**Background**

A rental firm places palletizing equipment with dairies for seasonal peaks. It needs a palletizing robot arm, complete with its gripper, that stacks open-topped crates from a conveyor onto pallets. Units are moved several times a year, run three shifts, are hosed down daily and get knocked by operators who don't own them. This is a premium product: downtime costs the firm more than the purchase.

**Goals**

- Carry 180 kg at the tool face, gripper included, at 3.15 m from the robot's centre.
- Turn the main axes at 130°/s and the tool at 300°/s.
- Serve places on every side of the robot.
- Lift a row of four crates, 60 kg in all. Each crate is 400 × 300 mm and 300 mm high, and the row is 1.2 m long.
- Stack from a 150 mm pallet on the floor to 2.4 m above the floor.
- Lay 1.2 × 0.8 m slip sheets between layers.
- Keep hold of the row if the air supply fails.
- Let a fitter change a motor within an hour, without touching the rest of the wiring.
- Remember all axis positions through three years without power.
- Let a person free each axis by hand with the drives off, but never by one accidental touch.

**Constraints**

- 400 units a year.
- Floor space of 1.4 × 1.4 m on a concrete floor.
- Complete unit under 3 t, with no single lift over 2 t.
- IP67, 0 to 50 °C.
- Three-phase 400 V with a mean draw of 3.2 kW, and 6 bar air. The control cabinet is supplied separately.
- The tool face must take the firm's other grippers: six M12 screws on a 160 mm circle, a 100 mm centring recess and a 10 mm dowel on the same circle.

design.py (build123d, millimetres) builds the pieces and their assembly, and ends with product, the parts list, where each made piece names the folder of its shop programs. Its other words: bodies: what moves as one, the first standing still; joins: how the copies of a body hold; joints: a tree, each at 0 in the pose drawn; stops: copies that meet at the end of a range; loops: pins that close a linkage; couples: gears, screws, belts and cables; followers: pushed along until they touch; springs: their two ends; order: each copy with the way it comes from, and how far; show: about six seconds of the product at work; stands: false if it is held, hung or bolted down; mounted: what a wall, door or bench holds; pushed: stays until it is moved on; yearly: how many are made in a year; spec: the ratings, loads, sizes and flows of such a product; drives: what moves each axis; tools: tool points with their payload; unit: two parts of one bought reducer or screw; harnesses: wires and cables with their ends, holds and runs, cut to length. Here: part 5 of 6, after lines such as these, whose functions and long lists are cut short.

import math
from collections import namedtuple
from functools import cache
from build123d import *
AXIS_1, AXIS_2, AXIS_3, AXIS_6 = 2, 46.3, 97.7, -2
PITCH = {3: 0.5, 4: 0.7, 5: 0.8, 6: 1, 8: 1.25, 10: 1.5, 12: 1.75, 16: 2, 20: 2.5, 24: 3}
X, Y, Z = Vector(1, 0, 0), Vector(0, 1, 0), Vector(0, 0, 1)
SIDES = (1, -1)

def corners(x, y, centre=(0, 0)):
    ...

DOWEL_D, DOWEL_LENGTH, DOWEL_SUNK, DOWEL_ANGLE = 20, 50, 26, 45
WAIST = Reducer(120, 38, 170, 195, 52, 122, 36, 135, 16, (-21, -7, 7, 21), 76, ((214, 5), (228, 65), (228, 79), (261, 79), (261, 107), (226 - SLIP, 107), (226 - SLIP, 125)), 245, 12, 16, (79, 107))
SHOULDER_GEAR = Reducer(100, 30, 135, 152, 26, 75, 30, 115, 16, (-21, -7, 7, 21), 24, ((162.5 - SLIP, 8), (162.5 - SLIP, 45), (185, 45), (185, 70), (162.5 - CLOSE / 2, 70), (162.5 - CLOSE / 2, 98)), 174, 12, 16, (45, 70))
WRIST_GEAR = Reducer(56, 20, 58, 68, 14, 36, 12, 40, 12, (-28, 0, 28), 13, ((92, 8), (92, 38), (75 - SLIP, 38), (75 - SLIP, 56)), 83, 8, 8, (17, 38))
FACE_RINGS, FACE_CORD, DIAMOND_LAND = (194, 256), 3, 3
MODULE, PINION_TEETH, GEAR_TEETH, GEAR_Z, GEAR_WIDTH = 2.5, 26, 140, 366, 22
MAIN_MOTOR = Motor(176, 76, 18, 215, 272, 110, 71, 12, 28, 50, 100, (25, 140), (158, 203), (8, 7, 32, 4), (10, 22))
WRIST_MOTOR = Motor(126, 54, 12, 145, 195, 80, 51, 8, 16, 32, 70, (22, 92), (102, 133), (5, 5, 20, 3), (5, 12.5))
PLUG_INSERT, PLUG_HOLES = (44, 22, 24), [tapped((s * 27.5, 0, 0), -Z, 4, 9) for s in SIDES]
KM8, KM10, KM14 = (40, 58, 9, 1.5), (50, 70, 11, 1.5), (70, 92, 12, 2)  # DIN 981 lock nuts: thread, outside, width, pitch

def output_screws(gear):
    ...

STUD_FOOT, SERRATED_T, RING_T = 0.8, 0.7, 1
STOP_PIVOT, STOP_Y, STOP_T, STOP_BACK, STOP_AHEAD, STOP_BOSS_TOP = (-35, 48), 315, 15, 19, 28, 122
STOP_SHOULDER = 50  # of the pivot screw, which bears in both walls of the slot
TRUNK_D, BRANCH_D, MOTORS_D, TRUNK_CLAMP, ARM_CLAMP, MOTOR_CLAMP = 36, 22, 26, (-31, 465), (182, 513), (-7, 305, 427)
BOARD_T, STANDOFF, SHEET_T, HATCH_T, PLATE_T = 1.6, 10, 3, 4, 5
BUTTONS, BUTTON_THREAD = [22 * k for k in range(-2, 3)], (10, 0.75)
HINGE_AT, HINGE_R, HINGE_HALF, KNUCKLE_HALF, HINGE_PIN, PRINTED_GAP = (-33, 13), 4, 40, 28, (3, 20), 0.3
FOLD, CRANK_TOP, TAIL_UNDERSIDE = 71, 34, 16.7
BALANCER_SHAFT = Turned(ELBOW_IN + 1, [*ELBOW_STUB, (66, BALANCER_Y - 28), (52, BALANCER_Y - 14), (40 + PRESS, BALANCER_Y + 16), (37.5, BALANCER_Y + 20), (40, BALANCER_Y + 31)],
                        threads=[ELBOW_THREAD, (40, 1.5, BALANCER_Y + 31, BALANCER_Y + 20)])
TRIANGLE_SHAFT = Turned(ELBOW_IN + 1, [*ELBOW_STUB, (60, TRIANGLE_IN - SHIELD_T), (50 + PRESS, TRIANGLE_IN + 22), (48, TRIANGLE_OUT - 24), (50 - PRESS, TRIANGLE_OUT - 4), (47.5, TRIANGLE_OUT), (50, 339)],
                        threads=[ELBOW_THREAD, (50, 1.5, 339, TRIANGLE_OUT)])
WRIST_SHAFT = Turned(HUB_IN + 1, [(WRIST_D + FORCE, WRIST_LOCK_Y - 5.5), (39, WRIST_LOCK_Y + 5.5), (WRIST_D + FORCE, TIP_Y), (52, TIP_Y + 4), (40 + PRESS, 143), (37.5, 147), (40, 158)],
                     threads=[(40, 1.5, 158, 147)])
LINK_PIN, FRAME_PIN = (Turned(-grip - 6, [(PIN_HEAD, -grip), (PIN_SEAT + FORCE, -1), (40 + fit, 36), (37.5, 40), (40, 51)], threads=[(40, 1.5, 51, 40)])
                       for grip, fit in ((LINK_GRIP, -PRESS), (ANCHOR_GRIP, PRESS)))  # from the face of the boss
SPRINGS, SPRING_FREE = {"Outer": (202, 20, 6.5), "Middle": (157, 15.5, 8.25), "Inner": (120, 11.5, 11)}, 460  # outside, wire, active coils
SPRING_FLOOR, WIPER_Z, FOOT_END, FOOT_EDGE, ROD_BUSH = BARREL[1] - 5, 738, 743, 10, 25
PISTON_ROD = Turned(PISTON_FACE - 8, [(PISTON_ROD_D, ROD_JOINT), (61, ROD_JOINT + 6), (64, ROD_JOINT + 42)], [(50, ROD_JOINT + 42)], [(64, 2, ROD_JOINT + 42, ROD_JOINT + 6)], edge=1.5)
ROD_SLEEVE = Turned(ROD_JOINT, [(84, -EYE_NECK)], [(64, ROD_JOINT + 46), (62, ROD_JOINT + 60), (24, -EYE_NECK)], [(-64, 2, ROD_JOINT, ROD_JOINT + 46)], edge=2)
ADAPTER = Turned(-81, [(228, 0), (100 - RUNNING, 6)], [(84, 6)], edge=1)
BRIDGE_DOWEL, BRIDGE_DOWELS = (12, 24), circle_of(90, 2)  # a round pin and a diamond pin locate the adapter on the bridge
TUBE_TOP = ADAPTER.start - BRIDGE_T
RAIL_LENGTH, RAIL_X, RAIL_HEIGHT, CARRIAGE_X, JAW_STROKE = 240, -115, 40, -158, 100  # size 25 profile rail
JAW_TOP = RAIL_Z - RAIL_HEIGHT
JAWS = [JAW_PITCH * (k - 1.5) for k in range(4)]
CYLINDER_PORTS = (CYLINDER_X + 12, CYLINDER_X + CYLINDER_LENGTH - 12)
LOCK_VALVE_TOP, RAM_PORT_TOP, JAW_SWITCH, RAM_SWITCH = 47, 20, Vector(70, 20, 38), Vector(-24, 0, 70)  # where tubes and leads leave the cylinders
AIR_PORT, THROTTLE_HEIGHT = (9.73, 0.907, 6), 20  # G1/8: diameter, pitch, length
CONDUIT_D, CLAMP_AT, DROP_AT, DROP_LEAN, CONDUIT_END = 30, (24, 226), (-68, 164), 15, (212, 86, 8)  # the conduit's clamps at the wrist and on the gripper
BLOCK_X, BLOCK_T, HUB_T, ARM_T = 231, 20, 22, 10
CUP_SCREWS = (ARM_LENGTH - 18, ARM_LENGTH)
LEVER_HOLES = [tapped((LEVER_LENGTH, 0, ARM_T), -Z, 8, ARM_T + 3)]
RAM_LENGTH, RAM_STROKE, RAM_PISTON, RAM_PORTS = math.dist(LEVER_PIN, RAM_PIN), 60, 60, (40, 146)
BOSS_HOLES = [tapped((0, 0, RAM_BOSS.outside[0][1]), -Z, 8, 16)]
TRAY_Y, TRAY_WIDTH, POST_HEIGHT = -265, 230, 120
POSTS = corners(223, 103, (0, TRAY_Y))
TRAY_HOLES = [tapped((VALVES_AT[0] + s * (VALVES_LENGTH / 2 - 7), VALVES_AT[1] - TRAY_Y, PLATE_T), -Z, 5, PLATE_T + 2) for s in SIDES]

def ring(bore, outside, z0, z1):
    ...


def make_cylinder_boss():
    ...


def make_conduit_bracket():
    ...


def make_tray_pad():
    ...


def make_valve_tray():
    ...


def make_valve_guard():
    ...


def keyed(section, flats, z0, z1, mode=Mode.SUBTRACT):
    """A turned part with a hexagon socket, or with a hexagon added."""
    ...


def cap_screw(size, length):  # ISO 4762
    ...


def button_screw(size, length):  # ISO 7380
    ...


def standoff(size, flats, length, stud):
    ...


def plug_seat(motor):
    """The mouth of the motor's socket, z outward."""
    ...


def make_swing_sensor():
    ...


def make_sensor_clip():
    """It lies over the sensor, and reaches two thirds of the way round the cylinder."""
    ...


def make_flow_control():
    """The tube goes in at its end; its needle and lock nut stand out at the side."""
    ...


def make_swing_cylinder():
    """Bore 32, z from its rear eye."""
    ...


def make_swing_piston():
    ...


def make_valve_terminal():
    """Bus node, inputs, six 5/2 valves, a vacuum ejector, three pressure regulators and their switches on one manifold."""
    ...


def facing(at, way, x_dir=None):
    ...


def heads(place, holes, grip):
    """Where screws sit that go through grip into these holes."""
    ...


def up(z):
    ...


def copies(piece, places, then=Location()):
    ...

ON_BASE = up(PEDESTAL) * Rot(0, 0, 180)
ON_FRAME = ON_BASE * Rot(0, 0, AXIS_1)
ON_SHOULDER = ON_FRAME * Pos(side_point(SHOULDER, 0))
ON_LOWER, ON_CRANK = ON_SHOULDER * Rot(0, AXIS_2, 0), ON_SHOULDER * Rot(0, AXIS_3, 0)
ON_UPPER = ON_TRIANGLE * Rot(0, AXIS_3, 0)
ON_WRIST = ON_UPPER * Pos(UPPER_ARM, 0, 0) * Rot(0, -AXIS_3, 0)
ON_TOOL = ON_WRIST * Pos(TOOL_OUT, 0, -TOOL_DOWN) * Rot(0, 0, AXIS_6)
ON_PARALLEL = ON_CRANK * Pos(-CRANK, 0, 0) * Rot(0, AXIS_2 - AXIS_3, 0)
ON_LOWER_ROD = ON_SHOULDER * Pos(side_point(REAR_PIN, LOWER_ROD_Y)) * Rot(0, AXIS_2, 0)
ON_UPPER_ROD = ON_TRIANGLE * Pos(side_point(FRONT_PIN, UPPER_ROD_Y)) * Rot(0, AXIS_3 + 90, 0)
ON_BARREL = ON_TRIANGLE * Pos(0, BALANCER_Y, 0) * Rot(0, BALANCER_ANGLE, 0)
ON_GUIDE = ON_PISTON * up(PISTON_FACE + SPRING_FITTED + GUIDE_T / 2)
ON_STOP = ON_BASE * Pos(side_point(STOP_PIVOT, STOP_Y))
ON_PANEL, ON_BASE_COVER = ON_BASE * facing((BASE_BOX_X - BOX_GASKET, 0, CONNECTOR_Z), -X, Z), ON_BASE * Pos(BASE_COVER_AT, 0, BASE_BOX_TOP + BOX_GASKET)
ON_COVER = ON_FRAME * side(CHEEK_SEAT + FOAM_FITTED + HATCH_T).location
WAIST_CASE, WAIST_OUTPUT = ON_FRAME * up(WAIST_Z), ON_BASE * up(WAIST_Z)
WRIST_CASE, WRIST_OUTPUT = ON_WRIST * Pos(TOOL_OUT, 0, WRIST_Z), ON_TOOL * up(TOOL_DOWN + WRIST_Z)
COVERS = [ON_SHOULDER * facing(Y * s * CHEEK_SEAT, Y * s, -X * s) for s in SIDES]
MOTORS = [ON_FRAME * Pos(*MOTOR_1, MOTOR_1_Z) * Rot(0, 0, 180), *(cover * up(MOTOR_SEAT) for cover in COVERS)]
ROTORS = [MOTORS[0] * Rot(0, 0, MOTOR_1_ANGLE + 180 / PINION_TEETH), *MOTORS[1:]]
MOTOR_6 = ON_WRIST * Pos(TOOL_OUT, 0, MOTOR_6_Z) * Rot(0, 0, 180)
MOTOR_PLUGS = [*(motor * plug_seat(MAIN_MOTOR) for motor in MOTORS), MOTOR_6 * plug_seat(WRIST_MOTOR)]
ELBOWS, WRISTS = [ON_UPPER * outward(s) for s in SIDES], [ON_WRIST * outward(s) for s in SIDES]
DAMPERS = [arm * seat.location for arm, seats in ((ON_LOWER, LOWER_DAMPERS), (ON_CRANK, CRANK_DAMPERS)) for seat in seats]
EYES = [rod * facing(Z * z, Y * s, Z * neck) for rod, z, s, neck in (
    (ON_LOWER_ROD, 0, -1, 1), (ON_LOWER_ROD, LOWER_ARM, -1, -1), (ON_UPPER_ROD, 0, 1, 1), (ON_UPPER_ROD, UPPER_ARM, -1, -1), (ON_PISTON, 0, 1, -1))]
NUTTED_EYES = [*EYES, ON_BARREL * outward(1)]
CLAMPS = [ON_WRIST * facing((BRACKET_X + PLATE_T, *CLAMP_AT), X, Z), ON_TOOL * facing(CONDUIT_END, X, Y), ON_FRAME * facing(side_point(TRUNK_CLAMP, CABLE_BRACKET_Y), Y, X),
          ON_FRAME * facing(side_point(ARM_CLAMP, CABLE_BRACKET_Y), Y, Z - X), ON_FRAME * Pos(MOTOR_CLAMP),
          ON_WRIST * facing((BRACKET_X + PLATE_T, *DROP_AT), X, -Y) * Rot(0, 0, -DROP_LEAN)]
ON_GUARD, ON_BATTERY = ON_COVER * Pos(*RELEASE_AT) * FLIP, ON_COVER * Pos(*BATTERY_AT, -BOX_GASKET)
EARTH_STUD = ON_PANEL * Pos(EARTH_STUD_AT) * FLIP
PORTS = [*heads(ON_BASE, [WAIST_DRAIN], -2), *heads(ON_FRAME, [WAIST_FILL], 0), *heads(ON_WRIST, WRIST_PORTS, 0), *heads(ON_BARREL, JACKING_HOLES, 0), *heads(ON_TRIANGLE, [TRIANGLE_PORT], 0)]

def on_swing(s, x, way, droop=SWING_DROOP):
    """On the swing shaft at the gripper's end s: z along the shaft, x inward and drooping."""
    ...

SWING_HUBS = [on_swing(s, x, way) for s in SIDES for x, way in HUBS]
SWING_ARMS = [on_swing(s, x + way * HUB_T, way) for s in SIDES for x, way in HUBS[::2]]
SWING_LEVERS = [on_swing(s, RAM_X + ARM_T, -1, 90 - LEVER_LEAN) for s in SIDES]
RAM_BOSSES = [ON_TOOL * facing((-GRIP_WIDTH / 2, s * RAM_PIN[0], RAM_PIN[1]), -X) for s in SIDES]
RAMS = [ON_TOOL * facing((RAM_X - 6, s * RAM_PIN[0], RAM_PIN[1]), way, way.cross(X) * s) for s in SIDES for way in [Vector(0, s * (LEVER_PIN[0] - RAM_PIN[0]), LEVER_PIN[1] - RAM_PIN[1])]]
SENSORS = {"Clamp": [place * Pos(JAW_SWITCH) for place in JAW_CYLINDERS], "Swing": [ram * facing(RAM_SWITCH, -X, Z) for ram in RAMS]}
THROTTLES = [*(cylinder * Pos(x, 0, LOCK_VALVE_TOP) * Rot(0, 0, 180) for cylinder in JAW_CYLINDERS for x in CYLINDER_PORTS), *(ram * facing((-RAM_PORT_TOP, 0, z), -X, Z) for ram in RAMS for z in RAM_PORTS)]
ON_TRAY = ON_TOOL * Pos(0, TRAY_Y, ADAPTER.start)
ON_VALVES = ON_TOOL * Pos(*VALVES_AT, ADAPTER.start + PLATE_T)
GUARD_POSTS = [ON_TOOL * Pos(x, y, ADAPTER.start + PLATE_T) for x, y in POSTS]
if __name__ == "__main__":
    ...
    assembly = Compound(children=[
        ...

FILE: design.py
        *copies(make_cylinder_boss(), RAM_BOSSES),  # Cylinder boss
        *copies(make_swing_cylinder(), RAMS),  # Swing cylinder
        *copies(make_swing_piston(), RAMS),  # Swing piston
        *copies(make_swing_sensor(), SENSORS["Swing"]),  # Swing sensor
        *copies(make_sensor_clip(), SENSORS["Swing"]),  # Sensor clip
        *copies(make_flow_control(), THROTTLES),  # Flow control valve
        *copies(keyed([(0, -11), (4, -11), (4, 0), (5, 0), (5, 12), (8, 12), (8, 19), (0, 19)], 5, 15, 19),
                [heads(p, BOSS_HOLES, 0)[0] for p in RAM_BOSSES] + [heads(p, LEVER_HOLES, 0)[0] for p in SWING_LEVERS]),  # Cylinder pivot screw
        *copies(make_tray_pad(), [ON_TOOL * Pos(x, y, TUBE_TOP) for x, y in POSTS[2:]]),  # Tray pad
        ON_TOOL * facing((*CONDUIT_END[:2], ADAPTER.start), Y, -X) * make_conduit_bracket(),  # Conduit bracket-1
        ON_TRAY * make_valve_tray(),  # Valve tray-1
        ON_VALVES * make_valve_terminal(),  # Valve terminal-1
        *copies(cap_screw(5, 12), heads(ON_TRAY, TRAY_HOLES, 6)),  # Valve screw
        *copies(standoff(6, 13, POST_HEIGHT, 12), GUARD_POSTS),  # Guard post
        ON_TRAY * up(PLATE_T + POST_HEIGHT) * make_valve_guard(),  # Valve guard-1
        *copies(ring(6.4, 18, 0, 1.6), GUARD_POSTS, up(POST_HEIGHT + 5)),  # Guard washer
        *copies(button_screw(6, 16), GUARD_POSTS, up(POST_HEIGHT + 6.6)),  # Guard screw
    ])


# ================================================================ product
WHITE, GREY, BLACK, ZINC, GROUND, STAINLESS = "#dcddd6 paint", "#63666a paint", "blackened steel", "zinc steel", "ground steel", "stainless steel"
IRON, MILD, S355, ALLOY, INOX = "ductile iron", "mild steel S235", "structural steel S355", "alloy steel 42CrMo4", "stainless steel 304"


def point(place, *at):
    return list((place * Pos(*at)).position)


def way(place, along):
    return list((place * Pos(along)).position - place.position)


def thread(d, pitch, z0, z1, at=(0, 0)):
    """A thread along z; a negative d is an inside one."""
    return {"male": d > 0, "d": abs(d), "pitch": pitch, "from": [*at, z0], "to": [*at, z1]}


def air_port(at, along):
    return {"male": False, "d": AIR_PORT[0], "pitch": AIR_PORT[1], "from": list(at), "to": list(along * (AIR_PORT[2] + 2) + at)}


def made(material, finish, *names):
    return {name: {"folder": name.lower().replace(" ", "_"), "material": material, "finish": finish} for name in names}


def bought(name, finish, grams, threads=(), material="steel"):
    return {"bought": name, "finish": finish, "material": material, "grams": grams, **({"threads": list(threads)} if threads else {})}


def standard(name, finish, *uses):
    return {use: {"bought": name, "finish": finish} for use in uses}


def locked(name, finish, *uses):
    return standard(f"{name} with thread lock", finish, *uses)


def bearing_rings(use, name, grams):
    return {f"{use} bearing {which} ring": bought(name, GROUND, round(grams * share), material="bearing steel 100Cr6") for which, share in (("outer", 0.4), ("inner", 0.6))}


def reducer_parts(use, gear, name, grams):
    threads = [] if gear is SHOULDER_GEAR else [thread(-gear.screw, PITCH[gear.screw], 0, 2 * gear.screw, p) for p in output_screws(gear)]
    case, carrier, disc, shaft, bearing, seal = grams
    return {f"{use} reducer case": bought(name, WHITE, case), f"{use} reducer carrier": bought(name, BLACK, carrier, threads), f"{use} cycloid disc": bought(name, GROUND, disc),
            f"{use} eccentric shaft": bought(name, GROUND, shaft), f"{use} main bearing": bought(name, GROUND, bearing), f"{use} oil seal": bought(name, "black rubber", seal, material="rubber NBR")}


def motor_parts(use, name, kg):
    return {f"{use} motor {part}": bought(name, finish, share * kg, material=material) for part, finish, share, material in (
        ("housing", WHITE, 170, "aluminium"), ("stator", "copper", 380, "steel and copper"), ("rotor", GROUND, 240, "steel"), ("brake", BLACK, 130, "steel"),
        ("resolver", "brass", 15, "steel and copper"), ("bearing", GROUND, 10, "bearing steel"), ("lid", WHITE, 44.5, "aluminium"), ("oil seal", "black rubber", 0.5, "rubber NBR"))}


WAIST_UNIT = "hollow two-stage cycloidal reducer, size 450, 35.6 to 1, 4400 N m, with main bearings, centre gear and input pinion"
SHOULDER_UNIT = "two-stage cycloidal reducer, size 500, 190 to 1, 4900 N m, with main bearings and input gear"
WRIST_UNIT = "two-stage cycloidal reducer, size 60, 101 to 1, 600 N m, with main bearings and input gear"
RAIL_UNIT = "profile rail and carriage 25, long, 240 long, 32.7 kN"
CLAMP_UNIT = "compact air cylinder 50 x 100 with extended rod, foot mounts, elastic end cushions for 1 J and twin pilot-operated check valve, 1178 N at 6 bar"  # a jaw arrives with 0.25 J
SWING_UNIT = "round air cylinder 32 x 60 with rod eye and adjustable end cushions for 2 J, 482 N at 6 bar"  # the arms arrive with 1.4 J
PIECES = {
    **made(MILD, GREY, "Foot plate", "Pedestal leg", "Top plate", "Pedestal pad"), **made(S355, "#8a9092 paint", "Stop lever"),
    **made(IRON, WHITE, "Base", "Frame", "Motor cover", "Lower arm", "Crank", "Parallel rod", "Upper arm", "Triangle link", "Wrist housing"), **made("cast steel", WHITE, "Rod eye"),
    **made(MILD, WHITE, "Base cover", "Connector plate", "Board cover", "Battery lid"), **made(MILD, ZINC, "Cable tube", "Cable bracket", "Hose bracket"),
    **made(S355, WHITE, "Lower rod tube", "Upper rod tube", "Balancer barrel", "Balancer head", "Balancer foot", "Balancer ear", "Rod sleeve", "Balancer eye"),
    **made(S355, "steel", "Balancer piston"), **made(S355, "chrome", "Piston rod"), **made("spring steel", BLACK, "Outer spring", "Middle spring", "Inner spring"),
    **made(ALLOY, WHITE, "Rod pin", "Balancer shaft", "Triangle shaft", "Link pin", "Frame pin"), **made(ALLOY, BLACK, "Wrist shaft", "Tool flange"), **made("steel C45", BLACK, "Rod spacer"),
    **made("steel C45", WHITE, "Elbow spacer ring", "Pin spacer", "Eye cover", "Triangle cap", "Wrist cap"), **made("acetal (POM)", "white plastic", "Thrust washer"),
    **made("aluminium 7075-T6", "aluminium", "Spring guide"), **made("PA12", "black plastic", "Button guard", "Button lid"),
    **made(INOX, STAINLESS, "Moving jaw", "Fixed jaw", "Swing shaft", "Swing hub", "Swing arm", "Swing crank"), **made("aluminium 5052-H32", "aluminium", "Conduit bracket"),
    **made("aluminium 6061-T6", "aluminium", "Gripper adapter", "Gripper bridge", "End beam", "Beam cap", "Side beam", "Gripper deck", "Shaft block", "Cylinder boss", "Tray pad", "Valve tray", "Jaw lug", "Jaw carrier"),
    **made("aluminium 6061-T6", "black paint", "Jaw spacer"), **made("acrylic", "clear", "Valve guard"), **made(MILD, "black paint", "Base pan"),
    **made("rubber NBR", "black rubber", "Jaw lining"), **made("foam", "black rubber", "Board cover gasket"), **made("rubber EPDM", "black rubber", "Battery lid gasket", "Base cover gasket", "Connector gasket", "Stop collar"),
    **made("FR4", "green plastic", "Measurement board", "Brake release board"),
    **reducer_parts("Waist", WAIST, WAIST_UNIT, (45000, 50000, 10000, 1600, 2700, 220)), "Centre gear": bought(WAIST_UNIT, GROUND, 15000), "Waist pinion": bought(WAIST_UNIT, GROUND, 800),
    **reducer_parts("Shoulder", SHOULDER_GEAR, SHOULDER_UNIT, (12500, 25500, 7000, 1250, 1100, 110)), "Shoulder input gear": bought(SHOULDER_UNIT, GROUND, 450),
    **reducer_parts("Tool", WRIST_GEAR, WRIST_UNIT, (3200, 3250, 520, 140, 150, 20)), "Tool input gear": bought(WRIST_UNIT, GROUND, 80),
    **motor_parts("Main", "AC servo motor 400 V 5.5 kW, 30 N m, up to 4200 rpm, oil-tight at its shaft, with resolver and 24 V brake 50 N m", 27),
    **motor_parts("Wrist", "AC servo motor 400 V 1.5 kW, 8 N m, up to 5100 rpm, oil-tight at its shaft, with resolver and 24 V brake 10 N m", 10),
    **{f"{use} O ring": bought(f"O-ring {bore} x {cord}", "black rubber", round(0.003 * bore * cord ** 2), material="rubber NBR") for use, bore, cord in (
        ("Main motor", 107, 2), ("Wrist motor", 77, 2), ("Waist case", 447, 3), ("Waist carrier", 147, 2), ("Shoulder case", 320, 3), ("Motor cover", 378, 3), ("Tool case", 147, 2),
        ("Hub inner", FACE_RINGS[0], FACE_CORD), ("Hub outer", FACE_RINGS[1], FACE_CORD))},
    **{f"{use} motor key": bought("round-ended key {} x {} x {}, supplied with the motor".format(*motor.key), "steel", grams) for use, motor, grams in (("Main", MAIN_MOTOR, 13), ("Wrist", WRIST_MOTOR, 4))},
    **bearing_rings("Crank", "sealed ball bearing 61830, 150 x 190 x 20, 61 kN", 1150), **bearing_rings("Elbow", "ISO 355 taper roller bearing 32014 X, 70 x 110, 125 kN", 840),
    **bearing_rings("Triangle", "ISO 355 taper roller bearing 30210, 50 x 90, 93 kN", 540), **bearing_rings("Wrist", "ISO 355 taper roller bearing 32008 X, 40 x 68, 65 kN", 270),
    **bearing_rings("Eye", "sealed spherical roller bearing 22208 C3, 40 x 80 x 28, 98 kN", 570),
    **{f"{use} seal": bought(f"rotary shaft seal {size}, type A, nbr", "black rubber", grams, material="rubber NBR") for use, size, grams in (
        ("Cable tube", "100 x 120 x 12", 60), ("Elbow", "70 x 85 x 6", 17), ("Elbow outer", "90 x 110 x 8", 38), ("Wrist", "40 x 62 x 7", 18))},
    **{f"{use} lock nut": bought(f"self-locking bearing lock nut DIN 981 M{km[0]} x {km[3]}", WHITE, grams, [thread(-km[0], km[3], 0, km[2])]) for use, km, grams in (
        ("Pin", KM8, 85), ("Triangle", KM10, 150), ("Elbow", KM14, 240))},
    "Anchor stud": bought("bonded anchor stud M20, its part above the concrete", ZINC, 160, [thread(20, 2.5, 66, 0)]), "Anchor washer": bought("large washer ISO 7093 M20", ZINC, 77),
    **standard("ISO4032 M20", ZINC, "Anchor nut"), **standard("ISO7040 M6", ZINC, "Clamp nut"), **standard("ISO7089 M24", ZINC, "Base washer"), **standard("ISO4017 M24x120", "steel", "Base bolt"),
    **standard("ISO4762 M16x80", BLACK, "Waist output screw"), **locked("ISO4762 M16x110", BLACK, "Shoulder output screw"),  # the reducers' screws are class 12.9
    **standard("ISO4762 M12x45", BLACK, "Waist case screw", "Shoulder case screw"), **locked("ISO4762 M12x35", WHITE, "Motor screw"),
    **locked("ISO4762 M12x110", ZINC, "Gripper screw"), **standard("ISO7089 M12", ZINC, "Gripper washer"), **locked("ISO4762 M12x30", BLACK, "Tool flange screw"), **locked("ISO4762 M8x70", ZINC, "Spacer screw"),
    **standard("ISO4762 M8x35", BLACK, "Tool case screw"), **locked("ISO4762 M8x30", ZINC, "Lug screw"), **locked("ISO4762 M8x25", WHITE, "Motor cover screw", "Wrist motor screw"),
    **locked("ISO4762 M8x16", ZINC, "Bracket screw", "Carrier screw", "Cylinder screw"), **locked("ISO4762 M6x25", ZINC, "Jaw screw", "Rail screw"), **standard("ISO7089 M6", ZINC, "Jaw washer"),
    **locked("ISO4762 M6x20", ZINC, "Cup screw"), **locked("ISO4762 M6x16", ZINC, "Damper screw"), **locked("ISO4762 M6x16", WHITE, "Pin keeper screw"), **standard("ISO4762 M4x12", ZINC, "Plug screw"), **standard("ISO4762 M6x12", ZINC, "Earth screw"), **locked("ISO4762 M5x12", ZINC, "Valve screw"),
    **locked("ISO4762 M10x20", BLACK, "Main pinion screw"), **locked("ISO4762 M5x12", BLACK, "Wrist pinion screw"),
    **standard("ISO4762 M5x20", ZINC, "Entry screw"), **locked("ISO4762 M3x6", ZINC, "Board screw"), **standard("ISO7380 M6x16", ZINC, "Clamp screw", "Guard screw"),
    **locked("ISO7380 M6x16", WHITE, "Board cover screw"), **locked("ISO7380 M6x16", ZINC, "Plate screw"), **standard("ISO7380 M4x10 with thread sealant", WHITE, "Lid screw"), **locked("ISO7380 M5x12", ZINC, "Pan screw"),
    **standard("ISO4032 M6", ZINC, "Earth nut"), **standard("ISO10511 M4", ZINC, "Battery nut"), **standard("ISO2338 12x24", GROUND, "Bridge dowel"), "Hub dowel": bought("diamond locating pin 16 x 32, hardened, shank p6, head f7", GROUND, 40),
    **{f"{use} diamond pin": bought(f"diamond locating pin {d} x {length}, hardened, shank r6, head e7", GROUND, grams) for use, d, length, grams in (("Base", DOWEL_D, DOWEL_LENGTH, 105), ("Bridge", *BRIDGE_DOWEL, 18))},
    **{f"{use} stud": bought(f"weld stud ISO 13918 PT M{size} x {length}", "copper", grams, [thread(size, PITCH[size], length, STUD_FOOT)]) for use, size, length, grams in (("Earth", 6, 12, 2.5), ("Battery", 4, 10, 1))},
    **locked("ISO4026 M10x25", BLACK, "Shaft set screw"), **locked("ISO4026 M10x10", BLACK, "Sleeve set screw"), **standard("ISO2338 10x24", GROUND, "Tool dowel"), **standard("ISO2338 20x50", GROUND, "Base dowel"),
    "Stop pivot screw": bought("shoulder screw 16 x 50, M12, ISO 7379, 12.9, with thread lock", "steel", 120, [thread(12, 1.75, -STOP_SHOULDER, -STOP_SHOULDER - 18)]),
    "Cylinder pivot screw": bought("shoulder screw 10 x 12, M8, ISO 7379, 12.9, with thread lock", "steel", 20, [thread(8, 1.25, 0, -11)]),
    "Oil plug": bought("screw plug DIN908 M16x1.5 with sealing ring", WHITE, 25, [thread(16, 1.5, 0, -12)]),
    "Port plug": bought("taper screw plug DIN906 M12x1.5, steel, hexagon socket 6", WHITE, 7, [thread(12, 1.5, 0, -10)]),
    "Sealing plug": bought("ball-type expansion plug 8 x 10", "steel", 4), "Output screw washer": bought("hardened washer for cap screws M16, 17 x 24 x 2, 45 HRC", BLACK, 3.5),
    "Release button": bought("sealed push button for boards, momentary, 28 V 3 A, bushing M10 x 0.75, IP67", "black plastic", 5, [thread(*BUTTON_THREAD, 5, -HATCH_T)], "PA6"),
    "Button boot": bought("screw-on sealing boot M10 x 0.75, silicone on a brass nut with sealing rib, IP67", "black rubber", 4, [thread(-BUTTON_THREAD[0], BUTTON_THREAD[1], 0, 5)], "brass"),
    "Vent plug": bought("membrane vent plug M12x1.5 with O-ring, IP67", "white plastic", 2, [thread(12, 1.5, 0, -6)], "PA6"),
    "Cable entry": bought("split cable entry frame 254 x 130 with gasket and six grommets, each for its own cable's size, IP67", "black plastic", 440, material="PA6-GF30"),
    "Cable transit": bought("split expanding cable transit 140 x 90 x 50, with nine split modules 20 x 20 for 4 to 14.5 mm, one for each cable, IP67", "black rubber", 750, material="rubber EPDM"),
    "Motor plug": bought("hybrid motor plug with gasket and two EMC glands, M20 for 8 to 14 mm and M16 for 5 to 9 mm, 4 poles 630 V 25 A and 12 signal poles, IP67", WHITE, 110, material="aluminium"),
    "Eye snap ring": {**bought("snap ring SB 80 for a bore", BLACK, 10, material="spring steel"), "flexible": True},
    "Gasket spacer": bought("round spacer M6 x 2.5, bore 6.4, outside 9", STAINLESS, 0.6), "Rail washer": bought("spring washer DIN 7980 M6, for cap screws", ZINC, 0.6), "Earth washer": bought("serrated lock washer DIN 6798 A M6", ZINC, 0.3),
    **dict.fromkeys(("Guard washer", "Pin keeper washer"), bought("large washer ISO 7093 M6", ZINC, 2.8)), "Triangle bearing shield": bought("sheet steel sealing ring for bearing 30210", ZINC, 12),
    "Rod wiper": bought("metal-cased rod wiper 80 x 88 x 5", "black rubber", 12, material="rubber NBR"),
    "Drain coupling": bought("oil drain coupling M16x1.5 with dust cap", "black plastic", 110, [thread(16, 1.5, 0, -12)]),
    "Damper": bought("polyurethane stop block 60 x 26 x 40, 95 Shore A, bonded to a steel plate", "#cfd2d4 plastic", 105, material="TPU"),
    "Power socket": bought("panel socket M40, 17 pins, 630 V 25 A, with four screen clamps on its earthed shell", "nickel", 210, [thread(40, 1.5, 0, -18)]),
    "Signal socket": bought("panel socket M23, 12 pins, 160 V 8 A", "nickel", 70, [thread(25, 1.5, 0, -18)]),
    "Tool connector": bought("heavy-duty bulkhead connector with hood, 6 pins, IP67", "#a9adad paint", 260, [thread(25, 1.5, 0, -18)], "aluminium"),
    "Bus socket": bought("bulkhead socket M12 D, 4 pins", "nickel", 30, [thread(16, 1.5, 0, -18)]),
    "Air coupling": bought("bulkhead hose coupling, 12 mm", "brass", 60, [thread(20, 1.5, 0, -18)], "brass"),
    **{f"{use} nut": bought(f"panel nut M{d} x 1.5", "nickel", grams, [thread(-d, 1.5, 0, high)], "brass") for use, d, high, grams in (
        ("Power socket", 40, 6, 28), ("Signal socket", 25, 5, 12), ("Bus socket", 16, 4, 3.7), ("Air coupling", 20, 5, 8))},
    **{f"{use} clamp": bought(f"rubber-lined cable clamp {d} mm for M6", "black rubber", d) for use, d in (("Conduit", CONDUIT_D), ("Trunk", TRUNK_D), ("Branch", BRANCH_D), ("Motor cable", MOTORS_D))},
    "Battery": bought("lithium battery pack 3.6 V 17 Ah, with protection", "#27407a plastic", 130, material="ABS"),
    "Board standoff": bought("hexagon standoff M3 x 10, male and female, with thread sealant", "brass", 2, [thread(3, 0.5, 0, -HATCH_T), thread(-3, 0.5, STANDOFF, STANDOFF - 6.6)], "brass"),
    "Guard post": bought("hexagon standoff M6 x 120, male and female", STAINLESS, 150, [thread(6, 1, 0, -12), thread(-6, 1, POST_HEIGHT, POST_HEIGHT - 13)]),
    "Stop bush": bought("hardened steel bush 16 x 20 x 16", GROUND, 14),
    "Rod bush": bought("wrapped bush 80 x 85 x 25, PTFE lined", "bronze", 125, material="bronze"),
    "Piston guide ring": bought("half of a split piston guide ring 203 x 210 x 10, bronze-filled PTFE", "#5a4632 plastic", 34, material="PTFE"),
    "Shaft bush": bought("flanged polymer bush 25 x 28 x 22.5", "#d8c98a plastic", 6, material="acetal (POM)"),
    "Hub spring pin": bought("spring pin ISO 8752 8 x 60", STAINLESS, 14), "Hinge pin": bought("spring pin ISO 8752 3 x 20", STAINLESS, 0.7),
    "Jaw rail": bought(RAIL_UNIT, GROUND, 770), "Jaw carriage": bought(RAIL_UNIT, BLACK, 690, [thread(-6, 1, RAIL_HEIGHT, RAIL_HEIGHT - 8, p) for p in corners(25, 17.5)]),
    "Clamp cylinder": bought(CLAMP_UNIT, "aluminium", 1080, [air_port((x, 0, LOCK_VALVE_TOP), -Z) for x in CYLINDER_PORTS], "aluminium"),
    "Clamp piston": bought(CLAMP_UNIT, "chrome", 300, [{"male": True, "d": 12, "pitch": 1.25, "from": [CARRIAGE_X + 20, 0, 0], "to": [CARRIAGE_X + 2, 0, 0]}]),
    "Swing cylinder": bought(SWING_UNIT, STAINLESS, 380, [air_port((-RAM_PORT_TOP, 0, z), X) for z in RAM_PORTS]), "Swing piston": bought(SWING_UNIT, "chrome", 170),
    "Clamp sensor": bought("magnetic piston sensor 24 V for a T-slot, with its clamp, IP67", "black plastic", 3, material="PA6"),
    "Swing sensor": bought("magnetic piston sensor 24 V for a round cylinder, IP67", "black plastic", 3, material="PA6"),
    "Sensor clip": {**bought("spring clip for a sensor on a round cylinder 32", STAINLESS, 3, material="stainless spring steel 301"), "flexible": True},
    "Flow control valve": bought("one-way flow control valve G1/8, meter-out, with push-in fitting and locked needle", "nickel", 22, [thread(*AIR_PORT[:2], 0, -AIR_PORT[2])], "brass"),
    "Suction cup": bought("bellows suction cup 54 with side-mounted holder, for slip sheets", "black rubber", 110, [thread(-6, 1, ARM_T, ARM_T + 11, (x, 0)) for x in CUP_SCREWS], "aluminium"),
    "Valve terminal": bought("valve terminal 24 V with bus node, eight inputs, six 5/2 bistable solenoid valves, vacuum ejector, three regulators, and pressure and vacuum sensors", "#b4b7ba paint", 3200, material="aluminium")}
for piece, sizes in (("Balancer shaft", BALANCER_SHAFT), ("Triangle shaft", TRIANGLE_SHAFT), ("Wrist shaft", WRIST_SHAFT), ("Link pin", LINK_PIN), ("Frame pin", FRAME_PIN), ("Piston rod", PISTON_ROD), ("Rod sleeve", ROD_SLEEVE)):
    PIECES[piece]["threads"] = [thread(*t) for t in sizes.threads]
for piece, motor in (("Main motor rotor", MAIN_MOTOR), ("Wrist motor rotor", WRIST_MOTOR)):
    PIECES[piece]["threads"] = [thread(-motor.centre[0], PITCH[motor.centre[0]], -motor.stub, motor.centre[1] - motor.stub)]
for piece, place in (("Main motor lid", plug_seat(MAIN_MOTOR)), ("Wrist motor lid", plug_seat(WRIST_MOTOR))):
    PIECES[piece]["threads"] = [{"male": False, "d": h.tap, "pitch": h.pitch, "from": point(place, h.at), "to": point(place, h.at + h.along * h.tap_depth)} for h in PLUG_HOLES]


def each(name, first, last=None):
    """Copies 1 to first, or first to last."""
    return [f"{name}-{k}" for k in (range(first, last + 1) if last else range(1, first + 1))]


def nth(k, *names):
    return [f"{name}-{k}" for name in names]


def share(name, count, k):
    """The kth lot of count copies."""
    return each(name, count * (k - 1) + 1, count * k)


def rings(use, k):
    return nth(k, f"{use} bearing outer ring", f"{use} bearing inner ring")


def case_of(use, k=1):
    return nth(k, f"{use} reducer case", f"{use} oil seal") + share(f"{use} main bearing", 2, k)


def output_of(use, k=1):
    return nth(k, f"{use} reducer carrier") + share(f"{use} cycloid disc", 2, k) + share(f"{use} eccentric shaft", 3, k)  # discs and shafts also move within the carrier


def motor_of(use, k=1):
    return nth(k, *(f"{use} motor {part}" for part in ("housing", "stator", "brake", "resolver", "lid", "oil seal"))) + share(f"{use} motor bearing", 2, k)


EYE_PINS = {1: "Frame pin-1", 2: "Link pin-1", 3: "Link pin-2", 4: "Link pin-3", 5: "Frame pin-2"}
EYE_RINGS = [*each("Rod eye", 4), *nth(1, "Balancer eye", "Balancer ear")]
SPRING_PACKS = {k: nth(k, *(f"{name} spring" for name in SPRINGS)) for k in (1, 2)}


def on_pin(k):
    return nth(k, "Eye bearing inner ring", "Eye cover", "Pin lock nut") + ([EYE_PINS[k], f"Pin spacer-{k}"] if k in EYE_PINS else [])


def on_hub(k):
    return nth(k, "Hub dowel", "Hub inner O ring", "Hub outer O ring") + share("Shoulder output screw", 12, k) + share("Output screw washer", 12, k)


def eye(k):
    return [EYE_RINGS[k - 1], *nth(k, "Eye bearing outer ring", "Eye snap ring")]


BODIES = {
    "base": ["Base-1"],
    "stop lever": nth(1, "Stop lever", "Stop bush"),
    "frame": [*nth(1, "Frame", "Cable tube seal", "Board cover", "Measurement board", "Brake release board", "Battery lid", "Battery", "Button guard"), *case_of("Waist"), *each("Waist case screw", 16),
              *case_of("Shoulder"), *case_of("Shoulder", 2), *each("Shoulder case screw", 32), *each("Motor cover", 2), *each("Motor cover screw", 32), *each("Oil plug", 6), *each("Drain coupling", 2),
              *motor_of("Main"), *motor_of("Main", 2), *motor_of("Main", 3), *each("Main motor O ring", 3), *each("Motor screw", 12), *each("Board cover screw", 6), *each("Gasket spacer", 6),
              *nth(1, "Waist case O ring", "Board cover gasket", "Battery lid gasket", "Vent plug", "Cable entry"), *each("Entry screw", 6), *each("Sealing plug", 2), "Port plug-2",
              *each("Shoulder case O ring", 2), *each("Motor cover O ring", 2), *each("Motor plug", 3), *each("Plug screw", 6),
              *each("Board standoff", 8), *each("Board screw", 8), *each("Lid screw", 6), *each("Release button", 5), *each("Button boot", 5), *each("Hinge pin", 2),
              *each("Battery stud", 2), *each("Battery nut", 2), *on_pin(1), *on_pin(5),
              *nth(1, "Cable bracket", "Trunk clamp", "Branch clamp", "Motor cable clamp"), *each("Bracket screw", 3, 4), *each("Clamp screw", 3, 5), *each("Clamp nut", 3, 4)],
    "button lid": ["Button lid-1"], "centre gear": ["Centre gear-1"],
    **{f"rotor {k}": [*nth(k, "Main motor rotor", "Main motor key", "Main pinion screw"), pinion] for k, pinion in enumerate(["Waist pinion-1", *each("Shoulder input gear", 2)], 1)},
    "lower arm": ["Lower arm-1", *output_of("Shoulder"), *on_hub(1), *each("Crank bearing outer ring", 2), *each("Damper", 5), *each("Elbow seal", 2),
                  *each("Elbow outer seal", 2), *each("Elbow bearing outer ring", 2), *each("Damper screw", 10)],
    "crank": [*nth(1, "Crank", "Rod pin", "Pin keeper washer", "Pin keeper screw"), *output_of("Shoulder", 2), *on_hub(2), *each("Crank bearing inner ring", 2), *each("Damper", 6, 7),
              *each("Damper screw", 11, 14), "Eye bearing inner ring-7", *each("Rod spacer", 2)],
    "parallel rod": ["Parallel rod-1", *each("Eye bearing outer ring", 7, 8), *each("Thrust washer", 4)],
    "upper arm": [*nth(1, "Upper arm", "Balancer shaft", "Triangle shaft", "Triangle lock nut", "Triangle bearing shield"), *nth(2, "Rod pin", "Pin keeper washer", "Pin keeper screw"), "Eye bearing inner ring-8", *each("Rod spacer", 3, 4), *on_pin(6),
                  *(copy for name in ("Elbow bearing inner ring", "Elbow spacer ring", "Elbow lock nut", "Triangle bearing inner ring", "Wrist shaft", "Wrist bearing inner ring") for copy in each(name, 2)),
                  *each("Shaft set screw", 4), *each("Pin lock nut", 7, 8)],
    "triangle": [*nth(1, "Triangle link", "Triangle cap"), *each("Triangle bearing outer ring", 2), *on_pin(2), *on_pin(3), "Port plug-7"],
    "lower rod": ["Lower rod tube-1", *eye(1), *eye(2)], "upper rod": ["Upper rod tube-1", *eye(3), *eye(4)],
    "wrist": [*nth(1, "Wrist housing", "Wrist motor O ring", "Hose bracket", "Conduit clamp", "Clamp screw", "Clamp nut", "Tool connector"), *each("Wrist seal", 2), *each("Wrist bearing outer ring", 2),
              *each("Wrist cap", 2), *on_pin(4), *case_of("Tool"), *motor_of("Wrist"), *each("Tool case screw", 8), *each("Wrist motor screw", 4), *each("Bracket screw", 2),
              "Conduit clamp-3", "Clamp screw-6", "Clamp nut-5", "Tool case O ring-1", *each("Port plug", 3, 4), "Motor plug-4", *each("Plug screw", 7, 8),
              "Signal socket nut-3", *nth(2, "Bus socket", "Bus socket nut"), *each("Air coupling", 2, 3), *each("Air coupling nut", 2, 3)],
    "rotor 6": nth(1, "Wrist motor rotor", "Wrist motor key", "Tool input gear", "Wrist pinion screw"),
    "balancer": [*nth(1, "Balancer barrel", "Balancer head", "Balancer foot", "Rod bush", "Rod wiper"), *each("Port plug", 5, 6), *eye(6)],
    "balancer rod": [*nth(1, "Piston rod", "Balancer piston", "Rod sleeve", "Sleeve set screw"), *each("Piston guide ring", 2), *eye(5)],
    "spring guide": ["Spring guide-1", *each("Rod bush", 2, 3), *SPRING_PACKS[1], *SPRING_PACKS[2]],  # only one end of each spring goes with the guide
    "tool": [*nth(1, "Tool flange", "Gripper adapter", "Tool dowel", "Bridge dowel", "Bridge diamond pin", "Gripper bridge", "Gripper deck", "Fixed jaw", "Valve tray", "Valve terminal", "Valve guard", "Conduit bracket"),
             *nth(2, "Conduit clamp", "Clamp screw", "Clamp nut"), *output_of("Tool"), *each("Jaw carrier", 5, 8), *each("Jaw lining", 5, 8), *each("Carrier screw", 9, 16),
             *(copy for name, count in (("Tool flange screw", 9), ("Gripper screw", 6), ("End beam", 2), ("Beam cap", 4), ("Side beam", 2), ("Jaw rail", 4), ("Rail washer", 16), ("Rail screw", 16), ("Clamp cylinder", 4),
                                        ("Cylinder screw", 12), ("Jaw spacer", 4), ("Spacer screw", 8), ("Shaft block", 4), ("Shaft bush", 4), ("Cylinder boss", 2), ("Cylinder pivot screw", 2),
                                        ("Gripper washer", 6), ("Flow control valve", 8), ("Clamp sensor", 4), ("Tray pad", 2), ("Valve screw", 2), ("Guard post", 4), ("Guard washer", 4), ("Guard screw", 4)) for copy in each(name, count))],
    **{f"jaw {k}": nth(k, "Moving jaw", "Jaw lining", "Jaw carriage", "Jaw carrier", "Jaw lug", "Clamp piston") + share("Jaw washer", 4, k) + share("Jaw screw", 4, k)
       + share("Carrier screw", 2, k) + share("Lug screw", 2, k) for k in range(1, 5)},
    **{f"sheet arms {k}": [*nth(k, "Swing shaft", "Swing crank"), f"Cylinder pivot screw-{k + 2}", *share("Swing hub", 3, k), *share("Hub spring pin", 3, k), *share("Swing arm", 2, k),
                           *share("Suction cup", 2, k), *share("Cup screw", 4, k)] for k in (1, 2)},
    **{f"swing cylinder {k}": nth(k, "Swing cylinder", "Swing sensor", "Sensor clip") + share("Flow control valve", 2, k + 4) for k in (1, 2)}, **{f"swing piston {k}": nth(k, "Swing piston") for k in (1, 2)}}


def joins(kind, *pairs):
    return [[a, b, kind] for first, second in pairs for a in ([first] if isinstance(first, str) else first) for b in ([second] if isinstance(second, str) else second)]


JOINS = [
    *joins("weld", (each("Pedestal leg", 4), nth(1, "Foot plate", "Top plate")), (each("Pedestal pad", 4), "Top plate-1"),  # arc welds
           (each("Rod eye", 2), "Lower rod tube-1"), (each("Rod eye", 3, 4), "Upper rod tube-1"), ("Balancer eye-1", "Rod sleeve-1"),
           (nth(1, "Balancer head", "Balancer foot"), "Balancer barrel-1"), ("Balancer ear-1", "Balancer head-1"), ("Balancer piston-1", "Piston rod-1"),
           ("Earth stud-1", "Connector plate-1"), (each("Battery stud", 2), "Battery lid-1"),
           (each("End beam", 2), each("Side beam", 2)), (each("End beam", 2), "Gripper deck-1"), (each("Side beam", 2), nth(1, "Gripper deck", "Gripper bridge")),
           *((share("Beam cap", 2, k) + share("Shaft block", 2, k), f"End beam-{k}") for k in (1, 2)), ([*each("Cylinder boss", 2), "Tray pad-1"], "Side beam-2"), ("Tray pad-2", "Side beam-1"),
           ("Conduit bracket-1", "Gripper bridge-1"),
           *zip(["Swing arm-1", "Swing crank-1", "Swing arm-2", "Swing arm-3", "Swing crank-2", "Swing arm-4"], each("Swing hub", 6))),
    *joins("glue", ("Stop collar-1", "Base-1"), *zip(each("Jaw lining", 4), each("Moving jaw", 4)), (each("Jaw lining", 5, 8), "Fixed jaw-1")), *joins("solder", (each("Release button", 5), "Brake release board-1")),
    *joins("clamp", *zip(each("Clamp sensor", 4), each("Clamp cylinder", 4)), *((f"Sensor clip-{k}", nth(k, "Swing cylinder", "Swing sensor")) for k in (1, 2))),
    *joins("press", (nth(1, "Cable tube", "Cable transit"), "Base-1"), ("Base dowel-1", "Pedestal pad-3"), ("Base diamond pin-1", "Pedestal pad-1"),
           ("Stop bush-1", "Stop lever-1"), (["Cable tube seal-1", *each("Frame pin", 2), *each("Sealing plug", 2)], "Frame-1"),  # the plugs slip in and are spread by their balls
           (each("Crank bearing outer ring", 2) + each("Elbow bearing outer ring", 2) + each("Elbow seal", 2) + each("Elbow outer seal", 2), "Lower arm-1"), ([*each("Crank bearing inner ring", 2), "Rod pin-1"], "Crank-1"),
           *zip(each("Hub dowel", 2), nth(1, "Lower arm", "Crank")), (each("Hinge pin", 2), "Button guard-1"), (nth(1, "Bridge dowel", "Bridge diamond pin"), "Gripper bridge-1"),
           (["Rod pin-2", *nth(1, "Balancer shaft", "Triangle shaft"), *each("Wrist shaft", 2)], "Upper arm-1"), (each("Eye bearing outer ring", 7, 8) + each("Thrust washer", 4), "Parallel rod-1"), *zip(each("Eye bearing outer ring", 6), EYE_RINGS),
           *zip(["Eye bearing inner ring-1", *each("Eye bearing inner ring", 5, 8)], [*each("Frame pin", 2), "Balancer shaft-1", *each("Rod pin", 2)]), ("Elbow bearing inner ring-1", "Balancer shaft-1"),
           (["Elbow bearing inner ring-2", "Triangle bearing inner ring-1"], "Triangle shaft-1"), *zip(each("Wrist bearing inner ring", 2), each("Wrist shaft", 2)),
           ([*each("Triangle bearing outer ring", 2), *each("Link pin", 2), "Triangle cap-1"], "Triangle link-1"),
           ([*each("Wrist bearing outer ring", 2), *each("Wrist seal", 2), *each("Wrist cap", 2), "Link pin-3"], "Wrist housing-1"),
           (nth(1, "Rod bush", "Rod wiper"), "Balancer foot-1"), (each("Rod bush", 2, 3), "Spring guide-1"), ("Tool dowel-1", "Gripper adapter-1"), *zip(each("Shaft bush", 4), each("Shaft block", 4)), *zip(each("Hub spring pin", 6), each("Swing hub", 6)))]


def hinge(name, on, moves, place, axis=Y, **more):
    return {"name": name, "type": "hinge", "on": on, "moves": moves, "at": point(place), "axis": way(place, axis), **more}


def slide(name, on, moves, place, axis, travel):
    return {**hinge(name, on, moves, place, axis), "type": "slide", "range": travel}


def loop(first, second, place, axis=Z):
    return {"between": [first, second], "at": point(place), "axis": way(place, axis)}

BALANCER_TRAVEL, ELBOW_TRAVEL = [-53, 162], [AXIS_2 - AXIS_3 - s * FOLD for s in SIDES]
JOINTS = [
    hinge("axis 1", "base", "frame", WAIST_CASE * up(WAIST.length / 2), Z, range=[-180 - AXIS_1, 180 - AXIS_1]),
    # The controller also keeps the elbow a degree short of its dampers, and the gripper off the robot and its pedestal
    hinge("axis 2", "frame", "lower arm", ON_SHOULDER, range=[-42 - AXIS_2, 85 - AXIS_2]),
    hinge("axis 3", "frame", "crank", ON_SHOULDER, range=[-20 - AXIS_3, 120 - AXIS_3]),
    hinge("elbow", "lower arm", "upper arm", ON_UPPER, range=ELBOW_TRAVEL), hinge("wrist pivot", "upper arm", "wrist", ON_WRIST),
    hinge("axis 6", "wrist", "tool", WRIST_CASE, Z, range=[-300 - AXIS_6, 300 - AXIS_6]),  # it has no stop: the controller keeps it in this range
    hinge("crank pin", "crank", "parallel rod", ON_PARALLEL), hinge("triangle pivot", "upper arm", "triangle", ON_UPPER),
    hinge("lower rod pin", "frame", "lower rod", ON_LOWER_ROD), hinge("upper rod pin", "triangle", "upper rod", ON_UPPER_ROD),
    hinge("balancer pivot", "upper arm", "balancer", ON_BARREL), slide("balancer stroke", "balancer", "balancer rod", ON_BARREL * up(SPRING_FLOOR), Z, BALANCER_TRAVEL),
    slide("guide stroke", "balancer rod", "spring guide", ON_GUIDE, -Z, [v / 2 for v in BALANCER_TRAVEL]),
    hinge("stop lever", "base", "stop lever", ON_STOP, range=[0, STOP_BACK + STOP_AHEAD]),
    hinge("button lid", "frame", "button lid", ON_GUARD * Pos(0, *HINGE_AT), X, range=[0, 180], holds_by=["Hinge pin-1", "Button lid-1"]),
    hinge("centre gear", "frame", "centre gear", ON_FRAME * up(GEAR_Z), Z), *(hinge(f"rotor {k}", "frame", f"rotor {k}", place, Z) for k, place in enumerate(MOTORS, 1)),
    hinge("rotor 6", "wrist", "rotor 6", MOTOR_6, Z),
    *(slide(f"jaw {k}", "tool", f"jaw {k}", ON_TOOL * Pos(CARRIAGE_X, y, JAW_TOP), X, [0, JAW_STROKE]) for k, y in enumerate(JAWS, 1)),
    *(joint for k, (s, ram) in enumerate(zip(SIDES, RAMS), 1) for joint in (
        hinge(f"sheet arms {k}", "tool", f"sheet arms {k}", on_swing(s, 0, s), Z), hinge(f"cylinder pivot {k}", "tool", f"swing cylinder {k}", ram),
        slide(f"swing {k}", f"swing cylinder {k}", f"swing piston {k}", ram * up(RAM_PISTON), Z, [0, RAM_STROKE])))]


def put(names, place=None, along=Z, travel=60):
    """A step of the order: the copies come from the way `along` of that place."""
    names = [names] if isinstance(names, str) else names
    return {"put": names} if place is None else {"put": names, "from": way(place, along), "travel": travel}


def one_by_one(names, place, along=Z, travel=60):
    return [put(name, place, along, travel) for name in names]


def group(name, steps, place, along=Z, travel=100):
    return [{"group": name, "steps": steps}, put("@" + name, place, along, travel)]


def fit_motor(use, k, gear, place, screws, aside=12):
    """The screws pass the lid a little aside."""
    rotor = ROTORS[k - 1] if use == "Main" else place
    return [*group(f"{use} motor {k}", [put(motor_of(use, k) + nth(k, f"{use} motor rotor")), put(f"{use} motor O ring-{k}", place, -Z), put(f"{use} motor key-{k}", rotor, Y, 20),
                                        *one_by_one([gear, f"{use} pinion screw-{k}"], place, -Z)], place),
            *({"put": [screw], "path": [way(place, Z * 38), way(place, Vector(x, y)), way(place, Z * MAIN_MOTOR.length)]} for screw, (x, y) in zip(screws, corners(aside, aside)))]


def fit_reducer(use, k, place, way_in, travel, more=(), face_rings=()):
    """It brings its O-rings."""
    return group(f"{use} reducer {k}", [put([*case_of(use, k), *output_of(use, k), *more]), put([f"{use} case O ring-{k}", *face_rings], place, -way_in, 120)], place, way_in, travel)


def fit_dampers(*numbers):
    return [step for k in numbers for step in one_by_one([f"Damper-{k}", share("Damper screw", 2, k)], DAMPERS[k - 1])]


def fill_eye(k):
    return one_by_one([rings("Eye", k), f"Eye snap ring-{k}"], NUTTED_EYES[k - 1])


def fit_pin(k):
    return [put(EYE_PINS[k], EYES[k - 1], -Z, 160), put(f"Pin spacer-{k}", EYES[k - 1])]


def rod_steps(tube, place, first):
    return [put(tube), put(f"Rod eye-{first}", place, -Z), put(f"Rod eye-{first + 1}", place), *fill_eye(first), *fill_eye(first + 1)]


def close_eye(k):
    return one_by_one(nth(k, "Eye cover", "Pin lock nut"), NUTTED_EYES[k - 1], travel=25)


def fit_clamp(clamp, k, nut_number=None):
    return [*one_by_one([clamp, f"Clamp screw-{k}"], CLAMPS[k - 1]), put(f"Clamp nut-{nut_number or k}", CLAMPS[k - 1], -Z)]


def swing_steps(k):
    hubs = [step for j, arm in zip(range(3 * k - 2, 3 * k + 1), (f"Swing arm-{2 * k - 1}", f"Swing crank-{k}", f"Swing arm-{2 * k}"))
            for step in group(f"hub {j}", [put(f"Swing hub-{j}"), put(arm, SWING_HUBS[j - 1])], SWING_HUBS[j - 1], travel=140)]
    cups = [put(f"Suction cup-{j}" if s > 0 else share("Cup screw", 2, j), SWING_ARMS[j - 1], Z * s, 25) for j in (2 * k - 1, 2 * k) for s in SIDES]
    return [put(f"Swing shaft-{k}", ON_TOOL, -X, 560), *hubs, put(share("Hub spring pin", 3, k), SWING_HUBS[3 * k - 3], -Y * SIDES[k - 1], 70), *cups]


# The robot is built and wired on a stand that leaves its underside open. It is shipped on its four feet, with the pan shut.
ROBOT_ORDER = [
    put("Frame-1"), put(each("Sealing plug", 2), ON_FRAME, -Y), *fit_pin(1), *fit_pin(5),
    *fit_reducer("Waist", 1, ON_BASE, -Z, 150, ["Centre gear-1"]), *one_by_one([each("Waist case screw", 16), "Waist carrier O ring-1"], ON_BASE, -Z),
    *group("base", [put("Base-1"), put(nth(1, "Cable tube", "Stop collar"), ON_BASE), *group("stop", [put("Stop lever-1"), put("Stop bush-1", ON_BASE, Y)], ON_BASE, Z, 130),
                    put("Stop pivot screw-1", ON_BASE, Y, 80)], ON_BASE, -Z, 260),
    put(each("Waist output screw", 12), ON_BASE, -Z, 240), put("Cable tube seal-1", ON_BASE, travel=30),
    *group("lower arm", [put("Lower arm-1"), *fit_dampers(1, 2, 3, 4, 5), *one_by_one([rings("Crank", 1), rings("Crank", 2), "Crank-1"], ON_FRAME, -Y, 260), *fit_dampers(6, 7)], ON_FRAME, X + Z * 2, 500),
    *(step for k, cover in enumerate(COVERS, 1) for step in (
        put(f"Hub dowel-{k}", cover, travel=160), *fit_reducer("Shoulder", k, cover, Z, 160, face_rings=nth(k, "Hub inner O ring", "Hub outer O ring")),
        *one_by_one([share("Shoulder case screw", 16, k), share("Output screw washer", 12, k), share("Shoulder output screw", 12, k), *nth(k, "Motor cover O ring", "Motor cover"),
                     share("Motor cover screw", 16, k), [*share("Oil plug", 3, k), f"Drain coupling-{k}"]], cover, travel=160),
        *fit_motor("Main", k + 1, f"Shoulder input gear-{k}", cover, share("Motor screw", 4, k + 1)))),
    *fit_motor("Main", 1, "Waist pinion-1", MOTORS[0], each("Motor screw", 4), -12),
    put("Upper arm-1", ON_LOWER, X + Z, 400),
    *(step for k, shaft in enumerate(nth(1, "Balancer shaft", "Triangle shaft"), 1)
      for step in one_by_one([shaft, f"Elbow seal-{k}", rings("Elbow", k), *nth(k, "Elbow spacer ring", "Elbow outer seal", "Elbow lock nut")], ELBOWS[k - 1], travel=230)),
    put(each("Shaft set screw", 2), ON_UPPER, -Z, 35),
    *group("parallel rod", [put("Parallel rod-1"), put(rings("Eye", 7), ON_FRAME, Y), put(rings("Eye", 8), ON_FRAME, Y),
                            *(put(each(name, 4)[k::2], ON_FRAME, -Y * s) for k, s in enumerate(SIDES) for name in ("Rod spacer", "Thrust washer"))], ON_CRANK, -X, 200),
    *one_by_one([each(name, 2) for name in ("Rod pin", "Pin keeper washer", "Pin keeper screw")], ON_FRAME, -Y, 160),
    *group("wrist", [put("Wrist housing-1"), *fit_reducer("Tool", 1, ON_WRIST, -Z, 60), *one_by_one([each("Tool case screw", 8), "Tool flange-1", each("Tool flange screw", 9)], ON_WRIST, -Z),
                     *fit_motor("Wrist", 1, "Tool input gear-1", MOTOR_6, each("Wrist motor screw", 4), -12)], ON_WRIST, X - Z, 300),
    *(step for k in (1, 2) for step in one_by_one([*nth(k, "Wrist shaft", "Wrist seal"), rings("Wrist", k), f"Pin lock nut-{k + 6}", f"Wrist cap-{k}"], WRISTS[k - 1], travel=120)),
    put(each("Shaft set screw", 3, 4), ON_UPPER, X, 35),
    *one_by_one(nth(1, "Triangle bearing shield", "Triangle bearing inner ring"), ON_FRAME, -Y, 180), *fit_pin(4),
    *group("triangle", [put("Triangle link-1"), *(put(f"Triangle bearing outer ring-{k}", ON_FRAME, Y * s) for k, s in enumerate(SIDES, 1)), *fit_pin(2), *fit_pin(3),
                        *group("upper rod", rod_steps("Upper rod tube-1", ON_UPPER_ROD, 3), ON_FRAME, Y), *close_eye(3)], ON_FRAME, -Y, 200),
    *one_by_one(["Triangle bearing inner ring-2", *nth(1, "Triangle lock nut", "Triangle cap")], ON_FRAME, -Y),
    *group("lower rod", rod_steps("Lower rod tube-1", ON_LOWER_ROD, 1), ON_FRAME, -Y),
    *group("balancer", [  # a press holds the piston drawn while the head is welded on, and it is fitted with the lower arm upright
        put("Balancer barrel-1"), *one_by_one(nth(1, "Balancer foot", "Rod bush", "Rod wiper"), ON_BARREL),
        put(SPRING_PACKS[2], ON_BARREL, -Z, 680),
        *group("spring guide", [put("Spring guide-1"), put("Rod bush-2", ON_BARREL, -Z), put("Rod bush-3", ON_BARREL)], ON_BARREL, -Z, 680), put(SPRING_PACKS[1], ON_BARREL, -Z, 680),
        *group("piston", [put("Piston rod-1"), put("Balancer piston-1", ON_BARREL, -Z), *(put(f"Piston guide ring-{k}", ON_BARREL, X * s, 120) for k, s in enumerate(SIDES, 1))], ON_BARREL, -Z, 820),
        *group("balancer head", [put("Balancer head-1"), put("Balancer ear-1", ON_BARREL, -Z)], ON_BARREL, -Z),
        *group("rod end", [put("Rod sleeve-1"), put("Balancer eye-1", ON_BARREL)], ON_BARREL), put("Sleeve set screw-1", ON_BARREL, -Y),
        *fill_eye(5), *fill_eye(6)], ON_FRAME, Y, 200),
    *(step for k in (1, 2, 4, 5, 6) for step in close_eye(k)), *(put(f"Port plug-{k}", PORTS[k - 1], travel=20) for k in range(1, 8)),  # the gearboxes are filled before their last plugs go in
    put("Connector gasket-1", ON_PANEL),
    *group("connector plate", [put("Connector plate-1"), *one_by_one(["Earth stud-1", "Earth washer-3", "Earth nut-1"], EARTH_STUD), put([*nth(1, "Power socket", "Bus socket", "Air coupling"), *each("Signal socket", 2)], ON_PANEL),
                               put([*nth(1, "Power socket nut", "Bus socket nut", "Air coupling nut"), *each("Signal socket nut", 2)], ON_PANEL, -Z)], ON_PANEL),
    put(each("Plate screw", 13, 24), ON_PANEL), *one_by_one([each("Earth washer", 2), each("Earth screw", 2)], ON_BASE, travel=120),
    *group("hose bracket", [put("Hose bracket-1"), put(["Tool connector-1", "Bus socket-2", *each("Air coupling", 2, 3)], ON_WRIST, Y),
                            put(["Signal socket nut-3", "Bus socket nut-2", *each("Air coupling nut", 2, 3)], ON_WRIST, -Y, 25),
                            *fit_clamp("Conduit clamp-1", 1), *fit_clamp("Conduit clamp-3", 6, 5)], ON_WRIST, X), put(each("Bracket screw", 2), ON_WRIST, X),
    put("Cable bracket-1", ON_FRAME, Z, 30), put(each("Bracket screw", 3, 4), ON_FRAME), *fit_clamp("Trunk clamp-1", 3), *fit_clamp("Branch clamp-1", 4), *fit_clamp("Motor cable clamp-1", 5)[:2],
    *(step for k, plug in enumerate(MOTOR_PLUGS, 1) for step in one_by_one([f"Motor plug-{k}", share("Plug screw", 2, k)], plug, travel=30)),
    {"put": ["Cable transit-1"], "path": [way(ON_BASE, -X * 100), [0, 0, 200]]},  # it comes in parts, which close round the cables row by row
    *one_by_one(["Base pan-1", each("Pan screw", 8)], ON_BASE, -Z),
    *({"put": names, "path": [way(ON_FRAME, -Y * 45), [0, 0, 20], way(ON_FRAME, X * 520)]} for names in (["Cable entry-1"], each("Entry screw", 6))),  # it comes in two halves
    *group("board cover", [
        put("Board cover-1"), put(each("Board standoff", 8), ON_COVER), *group("release board", [put("Brake release board-1"), put(each("Release button", 5), ON_GUARD)], ON_COVER),
        *one_by_one(["Measurement board-1", each("Board screw", 8)], ON_COVER), put([*each("Button boot", 5), "Vent plug-1"], ON_GUARD),
        *one_by_one(["Button guard-1", each("Lid screw", 5, 6), "Button lid-1"], ON_GUARD), *(put(f"Hinge pin-{k}", ON_GUARD, X * s, 25) for k, s in enumerate(SIDES, 1)),
        *one_by_one(["Board cover gasket-1", each("Gasket spacer", 6)], ON_COVER)], ON_COVER, -Z), put(each("Board cover screw", 6), ON_COVER, -Z),
    *group("battery", [put("Battery lid-1"), *one_by_one([each("Battery stud", 2), *nth(1, "Battery lid gasket", "Battery"), each("Battery nut", 2)], ON_COVER)], ON_COVER, -Z), put(each("Lid screw", 4), ON_COVER, -Z),
    *one_by_one(["Base cover gasket-1", "Base cover-1", each("Plate screw", 12)], ON_BASE)]
